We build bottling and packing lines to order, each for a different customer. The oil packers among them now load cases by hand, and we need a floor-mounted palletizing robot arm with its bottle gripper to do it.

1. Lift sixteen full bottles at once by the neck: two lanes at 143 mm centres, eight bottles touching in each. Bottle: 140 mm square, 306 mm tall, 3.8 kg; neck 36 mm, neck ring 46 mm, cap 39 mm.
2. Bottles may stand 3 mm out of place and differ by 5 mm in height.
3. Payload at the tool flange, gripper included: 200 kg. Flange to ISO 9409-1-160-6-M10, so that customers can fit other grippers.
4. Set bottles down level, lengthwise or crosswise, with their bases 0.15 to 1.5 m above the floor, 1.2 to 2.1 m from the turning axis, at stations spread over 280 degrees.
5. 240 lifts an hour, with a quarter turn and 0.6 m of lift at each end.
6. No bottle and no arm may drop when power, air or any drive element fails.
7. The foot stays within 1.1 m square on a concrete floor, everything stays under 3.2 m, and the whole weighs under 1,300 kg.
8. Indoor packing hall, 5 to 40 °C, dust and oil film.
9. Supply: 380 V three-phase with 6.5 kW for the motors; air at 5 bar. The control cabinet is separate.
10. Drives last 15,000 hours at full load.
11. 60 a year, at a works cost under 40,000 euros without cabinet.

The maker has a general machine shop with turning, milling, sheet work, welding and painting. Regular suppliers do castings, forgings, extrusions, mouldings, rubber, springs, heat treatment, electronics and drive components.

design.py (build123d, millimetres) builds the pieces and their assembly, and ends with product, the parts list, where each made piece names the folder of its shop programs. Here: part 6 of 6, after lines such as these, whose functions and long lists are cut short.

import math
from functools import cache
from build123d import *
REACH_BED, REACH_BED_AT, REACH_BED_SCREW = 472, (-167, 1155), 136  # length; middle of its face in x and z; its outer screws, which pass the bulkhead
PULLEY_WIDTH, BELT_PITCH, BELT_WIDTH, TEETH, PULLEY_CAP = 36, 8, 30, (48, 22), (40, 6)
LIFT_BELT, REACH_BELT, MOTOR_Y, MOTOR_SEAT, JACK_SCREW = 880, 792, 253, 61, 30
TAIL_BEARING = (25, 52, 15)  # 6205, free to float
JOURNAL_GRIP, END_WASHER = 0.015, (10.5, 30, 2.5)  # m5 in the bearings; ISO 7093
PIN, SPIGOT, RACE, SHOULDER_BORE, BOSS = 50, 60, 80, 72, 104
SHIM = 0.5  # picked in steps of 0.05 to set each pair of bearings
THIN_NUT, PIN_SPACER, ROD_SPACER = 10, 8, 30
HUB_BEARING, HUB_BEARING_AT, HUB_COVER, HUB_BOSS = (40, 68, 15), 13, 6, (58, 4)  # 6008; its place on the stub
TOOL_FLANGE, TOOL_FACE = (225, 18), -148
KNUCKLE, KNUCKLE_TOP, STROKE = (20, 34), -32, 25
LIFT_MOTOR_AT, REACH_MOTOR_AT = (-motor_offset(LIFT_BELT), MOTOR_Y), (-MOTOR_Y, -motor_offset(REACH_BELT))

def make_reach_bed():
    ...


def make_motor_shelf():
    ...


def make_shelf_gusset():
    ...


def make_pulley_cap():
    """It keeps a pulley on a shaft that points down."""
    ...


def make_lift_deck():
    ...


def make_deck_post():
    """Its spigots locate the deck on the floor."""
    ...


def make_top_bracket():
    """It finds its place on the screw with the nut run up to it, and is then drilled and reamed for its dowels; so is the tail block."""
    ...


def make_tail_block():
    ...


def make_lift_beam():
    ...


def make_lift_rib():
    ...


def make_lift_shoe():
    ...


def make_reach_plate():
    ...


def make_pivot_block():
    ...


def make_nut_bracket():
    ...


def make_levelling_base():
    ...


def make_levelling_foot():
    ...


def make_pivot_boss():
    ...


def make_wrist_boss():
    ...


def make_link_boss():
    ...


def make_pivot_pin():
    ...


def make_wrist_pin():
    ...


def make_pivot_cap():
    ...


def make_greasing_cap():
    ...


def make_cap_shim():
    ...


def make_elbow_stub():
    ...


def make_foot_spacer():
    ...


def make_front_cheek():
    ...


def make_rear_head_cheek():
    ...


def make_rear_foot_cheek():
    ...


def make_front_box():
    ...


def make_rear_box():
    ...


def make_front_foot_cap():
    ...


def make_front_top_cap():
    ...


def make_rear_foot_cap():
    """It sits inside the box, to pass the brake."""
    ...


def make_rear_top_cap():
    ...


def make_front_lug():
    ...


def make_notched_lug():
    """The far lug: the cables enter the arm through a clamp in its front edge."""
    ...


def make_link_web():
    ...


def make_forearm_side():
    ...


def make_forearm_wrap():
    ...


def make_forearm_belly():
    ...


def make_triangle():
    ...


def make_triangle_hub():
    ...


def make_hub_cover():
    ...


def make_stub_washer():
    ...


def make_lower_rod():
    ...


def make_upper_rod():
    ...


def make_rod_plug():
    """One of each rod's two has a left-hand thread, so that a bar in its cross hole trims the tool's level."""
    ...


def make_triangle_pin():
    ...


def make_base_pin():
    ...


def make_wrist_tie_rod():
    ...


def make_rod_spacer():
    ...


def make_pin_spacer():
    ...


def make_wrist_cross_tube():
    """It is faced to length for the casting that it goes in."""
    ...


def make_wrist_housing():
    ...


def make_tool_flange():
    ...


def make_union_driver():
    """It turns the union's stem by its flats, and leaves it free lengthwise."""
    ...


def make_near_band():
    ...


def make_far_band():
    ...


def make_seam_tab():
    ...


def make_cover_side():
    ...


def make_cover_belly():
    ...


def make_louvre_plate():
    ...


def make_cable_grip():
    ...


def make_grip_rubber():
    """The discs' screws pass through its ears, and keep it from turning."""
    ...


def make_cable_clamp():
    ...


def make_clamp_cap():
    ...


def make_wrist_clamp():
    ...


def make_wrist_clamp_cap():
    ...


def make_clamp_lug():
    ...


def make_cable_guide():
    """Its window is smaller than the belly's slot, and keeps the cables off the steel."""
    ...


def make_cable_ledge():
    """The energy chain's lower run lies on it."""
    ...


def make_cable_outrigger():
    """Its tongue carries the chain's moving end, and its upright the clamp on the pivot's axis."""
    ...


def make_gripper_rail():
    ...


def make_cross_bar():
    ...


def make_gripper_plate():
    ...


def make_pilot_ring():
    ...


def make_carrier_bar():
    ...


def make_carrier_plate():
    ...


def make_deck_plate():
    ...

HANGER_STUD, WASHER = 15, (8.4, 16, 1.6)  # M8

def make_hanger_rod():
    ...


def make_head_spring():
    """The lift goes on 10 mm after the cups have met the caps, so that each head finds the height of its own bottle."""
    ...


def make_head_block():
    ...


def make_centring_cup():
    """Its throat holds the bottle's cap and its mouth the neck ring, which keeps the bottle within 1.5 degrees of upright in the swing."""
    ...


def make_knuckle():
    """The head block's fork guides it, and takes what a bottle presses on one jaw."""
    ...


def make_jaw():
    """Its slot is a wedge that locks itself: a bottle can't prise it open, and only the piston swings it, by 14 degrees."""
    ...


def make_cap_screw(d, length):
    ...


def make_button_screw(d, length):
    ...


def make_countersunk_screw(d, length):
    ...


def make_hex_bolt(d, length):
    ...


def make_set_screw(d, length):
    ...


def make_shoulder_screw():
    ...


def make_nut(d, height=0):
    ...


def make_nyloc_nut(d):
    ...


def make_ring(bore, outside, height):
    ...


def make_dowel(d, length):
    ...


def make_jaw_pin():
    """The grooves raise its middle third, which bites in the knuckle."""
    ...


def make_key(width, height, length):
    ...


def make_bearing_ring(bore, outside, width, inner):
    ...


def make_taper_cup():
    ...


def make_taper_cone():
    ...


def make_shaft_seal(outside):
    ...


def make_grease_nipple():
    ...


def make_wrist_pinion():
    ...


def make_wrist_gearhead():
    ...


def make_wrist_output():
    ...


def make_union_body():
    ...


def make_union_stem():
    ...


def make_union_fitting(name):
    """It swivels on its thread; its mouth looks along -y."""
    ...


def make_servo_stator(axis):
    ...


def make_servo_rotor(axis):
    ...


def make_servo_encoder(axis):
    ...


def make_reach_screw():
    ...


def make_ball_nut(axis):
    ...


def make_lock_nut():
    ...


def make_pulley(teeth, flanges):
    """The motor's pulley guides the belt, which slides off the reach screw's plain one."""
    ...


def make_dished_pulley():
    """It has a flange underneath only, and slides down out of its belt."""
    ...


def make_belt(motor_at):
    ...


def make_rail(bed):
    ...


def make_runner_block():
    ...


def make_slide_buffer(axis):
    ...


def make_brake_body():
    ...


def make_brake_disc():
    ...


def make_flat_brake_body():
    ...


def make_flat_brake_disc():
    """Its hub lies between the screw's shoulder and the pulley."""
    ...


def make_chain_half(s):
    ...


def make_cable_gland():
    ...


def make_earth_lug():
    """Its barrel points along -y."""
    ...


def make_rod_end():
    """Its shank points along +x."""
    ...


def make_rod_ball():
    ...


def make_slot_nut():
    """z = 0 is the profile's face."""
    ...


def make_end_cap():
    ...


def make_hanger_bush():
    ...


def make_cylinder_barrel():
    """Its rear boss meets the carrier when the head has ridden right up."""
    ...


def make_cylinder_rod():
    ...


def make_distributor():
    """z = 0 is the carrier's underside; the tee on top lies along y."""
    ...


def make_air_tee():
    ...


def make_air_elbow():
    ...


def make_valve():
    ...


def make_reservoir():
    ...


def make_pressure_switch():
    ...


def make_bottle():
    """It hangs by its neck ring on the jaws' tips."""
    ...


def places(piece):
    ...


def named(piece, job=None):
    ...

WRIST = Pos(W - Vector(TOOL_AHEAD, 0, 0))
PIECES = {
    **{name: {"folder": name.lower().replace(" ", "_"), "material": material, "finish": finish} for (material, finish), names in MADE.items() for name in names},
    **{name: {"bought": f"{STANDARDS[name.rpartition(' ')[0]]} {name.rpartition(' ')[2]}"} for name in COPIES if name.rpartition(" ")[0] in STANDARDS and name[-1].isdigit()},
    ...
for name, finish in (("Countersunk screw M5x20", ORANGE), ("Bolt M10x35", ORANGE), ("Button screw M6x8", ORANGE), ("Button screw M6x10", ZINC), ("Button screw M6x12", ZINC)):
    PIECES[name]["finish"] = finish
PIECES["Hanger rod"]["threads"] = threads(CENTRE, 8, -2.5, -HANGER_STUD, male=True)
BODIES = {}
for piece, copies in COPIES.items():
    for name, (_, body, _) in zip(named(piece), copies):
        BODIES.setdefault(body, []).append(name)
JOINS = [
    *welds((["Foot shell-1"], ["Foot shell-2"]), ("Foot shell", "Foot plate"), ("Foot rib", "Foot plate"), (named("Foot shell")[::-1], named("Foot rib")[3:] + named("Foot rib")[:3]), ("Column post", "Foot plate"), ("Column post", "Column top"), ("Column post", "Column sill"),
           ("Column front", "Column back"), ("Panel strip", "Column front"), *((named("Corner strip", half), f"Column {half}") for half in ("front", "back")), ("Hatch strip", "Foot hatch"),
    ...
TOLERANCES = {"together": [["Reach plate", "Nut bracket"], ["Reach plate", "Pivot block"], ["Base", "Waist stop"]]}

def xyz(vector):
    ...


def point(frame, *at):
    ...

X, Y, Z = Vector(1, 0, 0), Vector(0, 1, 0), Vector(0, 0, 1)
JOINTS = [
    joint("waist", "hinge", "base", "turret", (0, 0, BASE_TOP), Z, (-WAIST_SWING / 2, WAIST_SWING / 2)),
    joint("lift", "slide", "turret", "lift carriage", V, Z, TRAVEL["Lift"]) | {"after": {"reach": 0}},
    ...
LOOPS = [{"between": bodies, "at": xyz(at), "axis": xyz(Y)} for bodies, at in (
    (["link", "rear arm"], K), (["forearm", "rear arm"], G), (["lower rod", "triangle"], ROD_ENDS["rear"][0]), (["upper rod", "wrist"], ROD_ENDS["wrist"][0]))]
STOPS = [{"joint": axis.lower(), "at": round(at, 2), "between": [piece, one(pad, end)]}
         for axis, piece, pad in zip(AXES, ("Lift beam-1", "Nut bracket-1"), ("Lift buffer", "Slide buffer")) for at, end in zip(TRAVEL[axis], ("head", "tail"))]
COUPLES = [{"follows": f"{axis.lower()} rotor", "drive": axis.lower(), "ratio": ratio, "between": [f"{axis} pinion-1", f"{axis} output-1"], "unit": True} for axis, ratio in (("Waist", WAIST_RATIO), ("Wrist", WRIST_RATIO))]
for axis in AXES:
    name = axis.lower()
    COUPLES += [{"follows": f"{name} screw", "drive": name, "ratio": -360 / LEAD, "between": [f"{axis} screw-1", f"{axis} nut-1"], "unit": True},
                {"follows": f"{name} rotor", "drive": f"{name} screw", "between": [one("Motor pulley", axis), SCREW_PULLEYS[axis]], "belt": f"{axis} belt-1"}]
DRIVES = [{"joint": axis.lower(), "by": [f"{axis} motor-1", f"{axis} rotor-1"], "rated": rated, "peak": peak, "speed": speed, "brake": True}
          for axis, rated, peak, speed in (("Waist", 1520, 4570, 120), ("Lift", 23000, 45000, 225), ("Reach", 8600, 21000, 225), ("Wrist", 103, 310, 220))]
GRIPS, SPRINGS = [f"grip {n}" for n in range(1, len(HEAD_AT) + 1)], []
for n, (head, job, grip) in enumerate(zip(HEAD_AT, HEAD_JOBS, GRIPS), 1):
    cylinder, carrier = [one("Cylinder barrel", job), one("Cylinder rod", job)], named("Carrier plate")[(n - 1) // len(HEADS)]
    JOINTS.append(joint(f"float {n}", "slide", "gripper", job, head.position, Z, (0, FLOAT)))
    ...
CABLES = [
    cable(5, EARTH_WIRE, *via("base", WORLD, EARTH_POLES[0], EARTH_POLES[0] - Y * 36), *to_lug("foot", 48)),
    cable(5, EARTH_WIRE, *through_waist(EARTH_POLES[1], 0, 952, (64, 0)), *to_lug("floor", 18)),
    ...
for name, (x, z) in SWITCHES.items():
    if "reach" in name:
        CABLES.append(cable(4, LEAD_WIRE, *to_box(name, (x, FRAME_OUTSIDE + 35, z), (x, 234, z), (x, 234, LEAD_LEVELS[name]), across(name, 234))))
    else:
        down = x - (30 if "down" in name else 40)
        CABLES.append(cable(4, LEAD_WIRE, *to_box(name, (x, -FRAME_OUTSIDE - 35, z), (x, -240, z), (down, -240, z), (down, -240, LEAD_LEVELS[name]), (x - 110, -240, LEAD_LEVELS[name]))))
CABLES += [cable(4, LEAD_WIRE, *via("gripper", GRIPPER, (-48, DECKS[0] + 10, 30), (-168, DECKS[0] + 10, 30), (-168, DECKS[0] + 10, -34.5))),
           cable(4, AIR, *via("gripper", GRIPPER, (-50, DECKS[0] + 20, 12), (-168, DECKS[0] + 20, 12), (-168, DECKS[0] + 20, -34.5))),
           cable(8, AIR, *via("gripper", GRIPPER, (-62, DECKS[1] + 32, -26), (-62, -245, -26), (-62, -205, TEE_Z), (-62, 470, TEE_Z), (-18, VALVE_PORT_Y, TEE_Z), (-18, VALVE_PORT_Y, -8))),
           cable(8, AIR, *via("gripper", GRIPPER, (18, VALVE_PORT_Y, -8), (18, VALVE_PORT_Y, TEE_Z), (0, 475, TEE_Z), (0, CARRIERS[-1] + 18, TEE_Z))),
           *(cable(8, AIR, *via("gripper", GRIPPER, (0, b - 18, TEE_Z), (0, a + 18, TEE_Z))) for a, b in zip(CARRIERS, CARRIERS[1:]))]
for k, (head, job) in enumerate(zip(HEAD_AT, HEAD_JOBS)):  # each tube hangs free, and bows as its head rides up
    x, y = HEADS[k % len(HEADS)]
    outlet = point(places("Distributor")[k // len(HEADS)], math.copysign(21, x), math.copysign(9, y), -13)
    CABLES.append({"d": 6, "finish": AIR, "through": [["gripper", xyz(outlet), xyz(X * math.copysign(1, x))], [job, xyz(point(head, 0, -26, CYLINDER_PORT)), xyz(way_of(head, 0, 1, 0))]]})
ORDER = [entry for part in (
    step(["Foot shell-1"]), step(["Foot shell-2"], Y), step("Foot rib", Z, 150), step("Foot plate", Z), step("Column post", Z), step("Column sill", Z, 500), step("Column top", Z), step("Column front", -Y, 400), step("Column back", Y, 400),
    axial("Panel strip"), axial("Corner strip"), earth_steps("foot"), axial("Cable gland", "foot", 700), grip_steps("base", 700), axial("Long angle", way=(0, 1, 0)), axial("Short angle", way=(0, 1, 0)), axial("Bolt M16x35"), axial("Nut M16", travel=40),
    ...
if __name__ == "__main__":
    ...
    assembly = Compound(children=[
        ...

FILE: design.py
        *[at * make_lock_nut() for at in places("Lock nut")],  # Lock nut
        *[at * make_bearing_ring(*TAIL_BEARING, False) for at in places("Tail outer ring")],  # Tail outer ring
        *[at * make_bearing_ring(*TAIL_BEARING, True) for at in places("Tail inner ring")],  # Tail inner ring
        *[at * make_ring(*END_WASHER) for at in places("End washer")],  # End washer
        *[at * make_motor_shelf() for at in places("Motor shelf")],  # Motor shelf
        *[at * make_shelf_gusset() for at in places("Shelf gusset")],  # Shelf gusset
        places("Lift motor")[0] * make_servo_stator("Lift"),  # Lift motor-1
        places("Lift encoder")[0] * make_servo_encoder("Lift"),  # Lift encoder-1
        places("Lift rotor")[0] * make_servo_rotor("Lift"),  # Lift rotor-1
        places("Dished pulley")[0] * make_dished_pulley(),  # Dished pulley-1
        places("Screw pulley")[0] * make_pulley(TEETH[0], 0),  # Screw pulley-1
        *[at * make_pulley_cap() for at in places("Pulley cap")],  # Pulley cap
        *[at * make_pulley(TEETH[1], 2) for at in places("Motor pulley")],  # Motor pulley
        places("Lift belt")[0] * make_belt(LIFT_MOTOR_AT),  # Lift belt-1
        *[at * make_reach_bed() for at in places("Reach bed")],  # Reach bed
        *[at * make_rail(REACH_BED) for at in places("Reach rail")],  # Reach rail
        *[at * make_runner_block() for at in places("Reach block")],  # Reach block
        places("Reach screw")[0] * make_reach_screw(),  # Reach screw-1
        places("Reach nut")[0] * make_ball_nut("Reach"),  # Reach nut-1
        places("Reach motor")[0] * make_servo_stator("Reach"),  # Reach motor-1
        places("Reach encoder")[0] * make_servo_encoder("Reach"),  # Reach encoder-1
        places("Reach rotor")[0] * make_servo_rotor("Reach"),  # Reach rotor-1
        places("Reach belt")[0] * make_belt(REACH_MOTOR_AT),  # Reach belt-1
        *[at * make_slide_buffer("Lift") for at in places("Lift buffer")],  # Lift buffer
        *[at * make_slide_buffer("Reach") for at in places("Slide buffer")],  # Slide buffer
        *[at * make_deck_post() for at in places("Deck post")],  # Deck post
        places("Lift deck")[0] * make_lift_deck(),  # Lift deck-1
        places("Top bracket")[0] * make_top_bracket(),  # Top bracket-1
        places("Brake body")[0] * make_brake_body(),  # Brake body-1
        places("Brake disc")[0] * make_brake_disc(),  # Brake disc-1
        places("Flat brake body")[0] * make_flat_brake_body(),  # Flat brake body-1
        places("Flat brake disc")[0] * make_flat_brake_disc(),  # Flat brake disc-1
        places("Tail block")[0] * make_tail_block(),  # Tail block-1
        places("Lift beam")[0] * make_lift_beam(),  # Lift beam-1
        *[at * make_lift_rib() for at in places("Lift rib")],  # Lift rib
        *[at * make_lift_shoe() for at in places("Lift shoe")],  # Lift shoe
        places("Reach plate")[0] * make_reach_plate(),  # Reach plate-1
        places("Nut bracket")[0] * make_nut_bracket(),  # Nut bracket-1
        *[at * make_pivot_block() for at in places("Pivot block")],  # Pivot block
        places("Levelling base")[0] * make_levelling_base(),  # Levelling base-1
        places("Levelling foot")[0] * make_levelling_foot(),  # Levelling foot-1
        places("Front box")[0] * make_front_box(),  # Front box-1
        places("Front foot cap")[0] * make_front_foot_cap(),  # Front foot cap-1
        places("Front top cap")[0] * make_front_top_cap(),  # Front top cap-1
        places("Front lug")[0] * make_front_lug(),  # Front lug-1
        places("Notched lug")[0] * make_notched_lug(),  # Notched lug-1
        *[at * make_front_cheek() for at in places("Front cheek")],  # Front cheek
        places("Rear box")[0] * make_rear_box(),  # Rear box-1
        places("Rear foot cap")[0] * make_rear_foot_cap(),  # Rear foot cap-1
        places("Rear top cap")[0] * make_rear_top_cap(),  # Rear top cap-1
        *[at * make_rear_foot_cheek() for at in places("Rear foot cheek")],  # Rear foot cheek
        *[at * make_rear_head_cheek() for at in places("Rear head cheek")],  # Rear head cheek
        places("Link web")[0] * make_link_web(),  # Link web-1
        places("Link boss")[0] * make_link_boss(),  # Link boss-1
        *[at * make_forearm_side() for at in places("Forearm side")],  # Forearm side
        places("Forearm wrap")[0] * make_forearm_wrap(),  # Forearm wrap-1
        places("Forearm belly")[0] * make_forearm_belly(),  # Forearm belly-1
        places("Wrist boss")[0] * make_wrist_boss(),  # Wrist boss-1
        *[at * make_taper_cup() for at in places("Taper cup")],  # Taper cup
        *[at * make_taper_cone() for at in places("Taper cone")],  # Taper cone
        *[at * make_shaft_seal(RACE) for at in places("Shaft seal")],  # Shaft seal
        *[at * make_pivot_pin() for at in places("Pivot pin")],  # Pivot pin
        *[at * make_pivot_boss() for at in places("Pivot boss")],  # Pivot boss
        *[at * make_ring(40, PIN - 0.1, SHIM) for at in places("Pin shim")],  # Pin shim
        *[at * make_cap_shim() for at in places("Cap shim")],  # Cap shim
        *[at * make_pivot_cap() for at in places("Pivot cap")],  # Pivot cap
        *[at * make_greasing_cap() for at in places("Greasing cap")],  # Greasing cap
        *[at * make_grease_nipple() for at in places("Grease nipple")],  # Grease nipple
        places("Elbow stub")[0] * make_elbow_stub(),  # Elbow stub-1
        places("Wrist pin")[0] * make_wrist_pin(),  # Wrist pin-1
        *[at * make_foot_spacer() for at in places("Foot spacer")],  # Foot spacer
        *[at * make_ring(PIN + 0.2, 62, SHIM) for at in places("Spacer shim")],  # Spacer shim
        *[at * make_shaft_seal(SHOULDER_BORE) for at in places("Lug seal")],  # Lug seal
        places("Triangle hub")[0] * make_triangle_hub(),  # Triangle hub-1
        *[at * make_bearing_ring(*HUB_BEARING, False) for at in places("Hub outer ring")],  # Hub outer ring
        *[at * make_bearing_ring(*HUB_BEARING, True) for at in places("Hub inner ring")],  # Hub inner ring
        places("Stub washer")[0] * make_stub_washer(),  # Stub washer-1
        places("Triangle")[0] * make_triangle(),  # Triangle-1
        places("Hub cover")[0] * make_hub_cover(),  # Hub cover-1
        *[at * make_rod_end() for at in places("Left rod end")],  # Left rod end
        *[at * make_rod_ball() for at in places("Left rod ball")],  # Left rod ball
        *[at * make_rod_plug() for at in places("Left rod plug")],  # Left rod plug
        places("Lower rod")[0] * make_lower_rod(),  # Lower rod-1
        places("Base pin")[0] * make_base_pin(),  # Base pin-1
        *[at * make_pin_spacer() for at in places("Pin spacer")],  # Pin spacer
        *[at * make_rod_end() for at in places("Rod end")],  # Rod end
        *[at * make_rod_ball() for at in places("Rod ball")],  # Rod ball
        *[at * make_rod_plug() for at in places("Rod plug")],  # Rod plug
        *[at * make_triangle_pin() for at in places("Triangle pin")],  # Triangle pin
        places("Upper rod")[0] * make_upper_rod(),  # Upper rod-1
        places("Rod spacer")[0] * make_rod_spacer(),  # Rod spacer-1
        places("Wrist housing")[0] * make_wrist_housing(),  # Wrist housing-1
        places("Wrist cross tube")[0] * make_wrist_cross_tube(),  # Wrist cross tube-1
        places("Wrist tie rod")[0] * make_wrist_tie_rod(),  # Wrist tie rod-1
        places("Wrist gearhead")[0] * make_wrist_gearhead(),  # Wrist gearhead-1
        places("Wrist output")[0] * make_wrist_output(),  # Wrist output-1
        places("Screw plug")[0] * make_set_screw(10, 8),  # Screw plug-1
        places("Wrist pinion")[0] * make_wrist_pinion(),  # Wrist pinion-1
        places("Wrist motor")[0] * make_servo_stator("Wrist"),  # Wrist motor-1
        places("Wrist encoder")[0] * make_servo_encoder("Wrist"),  # Wrist encoder-1
        places("Wrist rotor")[0] * make_servo_rotor("Wrist"),  # Wrist rotor-1
        places("Tool flange")[0] * make_tool_flange(),  # Tool flange-1
        places("Union body")[0] * make_union_body(),  # Union body-1
        places("Union stem")[0] * make_union_stem(),  # Union stem-1
        places("Union driver")[0] * make_union_driver(),  # Union driver-1
        *[at * make_union_fitting("Union elbow") for at in places("Union elbow")],  # Union elbow
        *[at * make_union_fitting("Union plug") for at in places("Union plug")],  # Union plug
        places("Near band")[0] * make_near_band(),  # Near band-1
        places("Far band")[0] * make_far_band(),  # Far band-1
        *[at * make_seam_tab() for at in places("Seam tab")],  # Seam tab
        *[at * make_cover_side() for at in places("Cover side")],  # Cover side
        *[at * make_cover_belly() for at in places("Cover belly")],  # Cover belly
        *[at * make_louvre_plate() for at in places("Louvre plate")],  # Louvre plate
        *[at * make_earth_lug() for at in places("Earth lug")],  # Earth lug
        *[at * make_cable_gland() for at in places("Cable gland")],  # Cable gland
        *[at * make_cable_grip() for at in places("Cable grip")],  # Cable grip
        *[at * make_grip_rubber() for at in places("Grip rubber")],  # Grip rubber
        places("Cable ledge")[0] * make_cable_ledge(),  # Cable ledge-1
        places("Cable outrigger")[0] * make_cable_outrigger(),  # Cable outrigger-1
        places("Chain fixed half")[0] * make_chain_half(-1),  # Chain fixed half-1
        places("Chain moving half")[0] * make_chain_half(1),  # Chain moving half-1
        *[at * make_cable_clamp() for at in places("Cable clamp")],  # Cable clamp
        *[at * make_clamp_cap() for at in places("Clamp cap")],  # Clamp cap
        places("Clamp lug")[0] * make_clamp_lug(),  # Clamp lug-1
        places("Cable guide")[0] * make_cable_guide(),  # Cable guide-1
        places("Wrist clamp")[0] * make_wrist_clamp(),  # Wrist clamp-1
        places("Wrist clamp cap")[0] * make_wrist_clamp_cap(),  # Wrist clamp cap-1
        places("Pilot ring")[0] * make_pilot_ring(),  # Pilot ring-1
        places("Gripper plate")[0] * make_gripper_plate(),  # Gripper plate-1
        *[at * make_gripper_rail() for at in places("Gripper rail")],  # Gripper rail
        *[at * make_end_cap() for at in places("End cap")],  # End cap
        *[at * make_cross_bar() for at in places("Cross bar")],  # Cross bar
        *[at * make_slot_nut() for at in places("Slot nut")],  # Slot nut
        *[at * make_deck_plate() for at in places("Deck plate")],  # Deck plate
        places("Valve")[0] * make_valve(),  # Valve-1
        places("Reservoir")[0] * make_reservoir(),  # Reservoir-1
        places("Pressure switch")[0] * make_pressure_switch(),  # Pressure switch-1
        *[at * make_carrier_bar() for at in places("Carrier bar")],  # Carrier bar
        *[at * make_carrier_plate() for at in places("Carrier plate")],  # Carrier plate
        *[at * make_distributor() for at in places("Distributor")],  # Distributor
        places("Air elbow")[0] * make_air_elbow(),  # Air elbow-1
        *[at * make_air_tee() for at in places("Air tee")],  # Air tee
        *[at * make_head_block() for at in places("Head block")],  # Head block
        *[at * make_hanger_rod() for at in places("Hanger rod")],  # Hanger rod
        *[at * make_hanger_bush() for at in places("Hanger bush")],  # Hanger bush
        *[at * make_head_spring() for at in places("Head spring")],  # Head spring
        *[at * make_cylinder_barrel() for at in places("Cylinder barrel")],  # Cylinder barrel
        *[at * make_cylinder_rod() for at in places("Cylinder rod")],  # Cylinder rod
        *[at * make_knuckle() for at in places("Knuckle")],  # Knuckle
        *[at * make_jaw_pin() for at in places("Jaw pin")],  # Jaw pin
        *[at * make_jaw() for at in places("Jaw")],  # Jaw
        *[at * make_shoulder_screw() for at in places("Shoulder screw")],  # Shoulder screw
        *[at * make_centring_cup() for at in places("Centring cup")],  # Centring cup
        *[at * make_bottle() for at in places("Bottle")],  # Bottle
        *[at * make_hex_bolt(8, JACK_SCREW) for at in places("Bolt M8x30")],  # Bolt M8x30
        *[at * make_hex_bolt(8, 45) for at in places("Bolt M8x45")],  # Bolt M8x45
        *[at * make_hex_bolt(10, 35) for at in places("Bolt M10x35")],  # Bolt M10x35
        *[at * make_hex_bolt(16, 35) for at in places("Bolt M16x35")],  # Bolt M16x35
        *[at * make_button_screw(4, 10) for at in places("Button screw M4x10")],  # Button screw M4x10
        *[at * make_button_screw(6, 8) for at in places("Button screw M6x8")],  # Button screw M6x8
        *[at * make_button_screw(6, 10) for at in places("Button screw M6x10")],  # Button screw M6x10
        *[at * make_button_screw(6, 12) for at in places("Button screw M6x12")],  # Button screw M6x12
        *[at * make_countersunk_screw(5, 20) for at in places("Countersunk screw M5x20")],  # Countersunk screw M5x20
        *[at * make_countersunk_screw(8, 25) for at in places("Countersunk screw M8x25")],  # Countersunk screw M8x25
        *[at * make_dowel(8, 40) for at in places("Dowel 8x40")],  # Dowel 8x40
        *[at * make_dowel(10, 30) for at in places("Dowel 10x30")],  # Dowel 10x30
        *[at * make_dowel(12, 40) for at in places("Dowel 12x40")],  # Dowel 12x40
        *[at * make_dowel(16, 50) for at in places("Dowel 16x50")],  # Dowel 16x50
        places("Key 5x5x16")[0] * make_key(5, 5, 16),  # Key 5x5x16-1
        *[at * make_key(8, 7, 28) for at in places("Key 8x7x28")],  # Key 8x7x28
        places("Key 8x7x40")[0] * make_key(8, 7, 40),  # Key 8x7x40-1
        *[at * make_nut(20, THIN_NUT) for at in places("Left thin nut M20")],  # Left thin nut M20
        *[at * make_nut(8) for at in places("Nut M8")],  # Nut M8
        *[at * make_nut(16) for at in places("Nut M16")],  # Nut M16
        *[at * make_nyloc_nut(4) for at in places("Nyloc nut M4")],  # Nyloc nut M4
        *[at * make_nyloc_nut(8) for at in places("Nyloc nut M8")],  # Nyloc nut M8
        *[at * make_cap_screw(3, 6) for at in places("Screw M3x6")],  # Screw M3x6
        *[at * make_cap_screw(4, 12) for at in places("Screw M4x12")],  # Screw M4x12
        *[at * make_cap_screw(5, 10) for at in places("Screw M5x10")],  # Screw M5x10
        *[at * make_cap_screw(5, 12) for at in places("Screw M5x12")],  # Screw M5x12
        *[at * make_cap_screw(5, 16) for at in places("Screw M5x16")],  # Screw M5x16
        *[at * make_cap_screw(5, 30) for at in places("Screw M5x30")],  # Screw M5x30
        *[at * make_cap_screw(5, 40) for at in places("Screw M5x40")],  # Screw M5x40
        *[at * make_cap_screw(6, 10) for at in places("Screw M6x10")],  # Screw M6x10
        *[at * make_cap_screw(6, 16) for at in places("Screw M6x16")],  # Screw M6x16
        *[at * make_cap_screw(6, 20) for at in places("Screw M6x20")],  # Screw M6x20
        *[at * make_cap_screw(8, 14) for at in places("Screw M8x14")],  # Screw M8x14
        *[at * make_cap_screw(8, 20) for at in places("Screw M8x20")],  # Screw M8x20
        *[at * make_cap_screw(8, 25) for at in places("Screw M8x25")],  # Screw M8x25
        *[at * make_cap_screw(8, 30) for at in places("Screw M8x30")],  # Screw M8x30
        *[at * make_cap_screw(8, 35) for at in places("Screw M8x35")],  # Screw M8x35
        *[at * make_cap_screw(8, 45) for at in places("Screw M8x45")],  # Screw M8x45
        *[at * make_cap_screw(8, 50) for at in places("Screw M8x50")],  # Screw M8x50
        *[at * make_cap_screw(8, 65) for at in places("Screw M8x65")],  # Screw M8x65
        *[at * make_cap_screw(8, 80) for at in places("Screw M8x80")],  # Screw M8x80
        *[at * make_cap_screw(10, 20) for at in places("Screw M10x20")],  # Screw M10x20
        *[at * make_cap_screw(10, 30) for at in places("Screw M10x30")],  # Screw M10x30
        *[at * make_cap_screw(10, 35) for at in places("Screw M10x35")],  # Screw M10x35
        *[at * make_cap_screw(10, 40) for at in places("Screw M10x40")],  # Screw M10x40
        *[at * make_cap_screw(12, 30) for at in places("Screw M12x30")],  # Screw M12x30
        *[at * make_cap_screw(12, 45) for at in places("Screw M12x45")],  # Screw M12x45
        *[at * make_cap_screw(12, 55) for at in places("Screw M12x55")],  # Screw M12x55
        *[at * make_cap_screw(12, 70) for at in places("Screw M12x70")],  # Screw M12x70
        places("Screw M12x80")[0] * make_cap_screw(12, 80),  # Screw M12x80-1
        *[at * make_cap_screw(16, 45) for at in places("Screw M16x45")],  # Screw M16x45
        *[at * make_cap_screw(16, 55) for at in places("Screw M16x55")],  # Screw M16x55
        *[at * make_cap_screw(16, 130) for at in places("Screw M16x130")],  # Screw M16x130
        *[at * make_set_screw(6, 8) for at in places("Set screw M6x8")],  # Set screw M6x8
        places("Set screw M8x12")[0] * make_set_screw(8, 12),  # Set screw M8x12-1
        *[at * make_nut(20, THIN_NUT) for at in places("Thin nut M20")],  # Thin nut M20
        *[at * make_ring(*WASHER) for at in places("Washer M8")],  # Washer M8
    ])

    product = {
        "name": "Pantograph palletizing robot, 200 kg, with a sixteen-head bottle gripper",
        "yearly": 60,
        "pieces": PIECES,
        "bodies": BODIES,
        "joins": JOINS,
        "tolerances": TOLERANCES,
        "joints": JOINTS,
        "loops": LOOPS,
        "stops": STOPS,
        "springs": SPRINGS,
        "couples": COUPLES,

        "drives": DRIVES,
        "tools": [{"on": "Tool flange-1", "at": xyz(point(WRIST, 0, 0, TOOL_FACE)), "payload_kg": 200}],
        # The cabinet stands apart: a 20 A breaker, four servo drives behind a contactor that the stop button and the fence's gate drop, and a 24 V 10 A supply.
        # The stop brakes the motors first and drops the contactor and all brakes 1.5 s later; a fault of a belt or a limit drops the brakes at once.
        # Earth: 6 mm2 from power socket 1 to the pedestal, and from socket 2 to the frame; bonds go on to the front arm and the forearm. Each motor has its earth core.
        # 380 V, waist drive, 6.5 A (19 peak), with its 24 V 0.9 A brake: power socket 1, 11 mm cable of 4 x 2.5 + 2 x 0.75 mm2.
        # 380 V, lift drive, 9.5 A (24 peak), with its brake: power socket 1, the same cable, through the waist.
        # 380 V, reach drive, 4.5 A (14 peak), with its brake: power socket 2, the same cable, through the waist.
        # 380 V, wrist drive, 1.5 A (4.5 peak), with its 24 V 0.3 A brake: power socket 2, 9 mm cable of 4 x 0.75 + 2 x 0.5 mm2, through waist, front arm and forearm.
        # 5 V 0.2 A from each drive to its encoder: signal socket, four 7 mm cables beside the power cables.
        # 24 V 3.4 A, fused at 4 A: signal socket, 11 mm trunk of 18 x 0.5 mm2, two each for 24 V and ground, to the screw terminals of the junction board. From there, each through a gland of the box:
        #   six proximity switches, two for each of waist, lift and reach (PNP inputs, 4 mm leads);
        #   two tooth sensors (counter inputs, 4 mm leads): the safety controller compares them with the lift's and the reach's encoders, and stops at three teeth of difference;
        #   the brakes on the lift screw (2.1 A) and the reach screw (0.85 A; 5 mm leads), through two force-guided relays in series, each with its own output and both read back; a suppressor diode lets them shut in 60 ms;
        #   the gripper's valve (0.13 A output) and pressure switch (PNP input) on one 6 mm cable, through the slip rings of the rotary union.
        # Air, 5 bar: bulkhead union, 10 mm tube by the rotary union to the reservoir, 8 mm to valve and distributors, 6 mm to each cylinder.
        #   Springs wedge the jaws shut and air opens them, so neither a power cut nor a burst tube drops a bottle.
        "cables": CABLES,
        "order": ORDER,
        "show": [{"move": {"waist": 90, "reach": -180, "lift": 40, "wrist": -90}, "seconds": 1.7},
                 {"move": {"reach": -180, "lift": 250}, "seconds": 1.4},
                 {"move": dict.fromkeys(GRIPS, STROKE), "seconds": 0.3},
                 {"move": dict.fromkeys(GRIPS, 0), "seconds": 0.3},
                 {"move": {"reach": -180, "lift": 60}, "seconds": 1.3},
                 {"move": {"waist": 0, "reach": 0, "lift": 0, "wrist": 0}, "seconds": 1.7}],
        "stands": False,
        "mounted": named("Long angle") + named("Short angle"),  # by ten M20 floor anchors
        "spec": {"grams": 1155000, "volts": 380, "watts": 6500, "mates": [["Tool flange-1", "PCD 160"]],
                 "loads": [{"on": "Tool flange-1", "newtons": 1960, "way": xyz(-Z), "at": xyz(point(WRIST, 0, 0, TOOL_FACE))}]},
    }
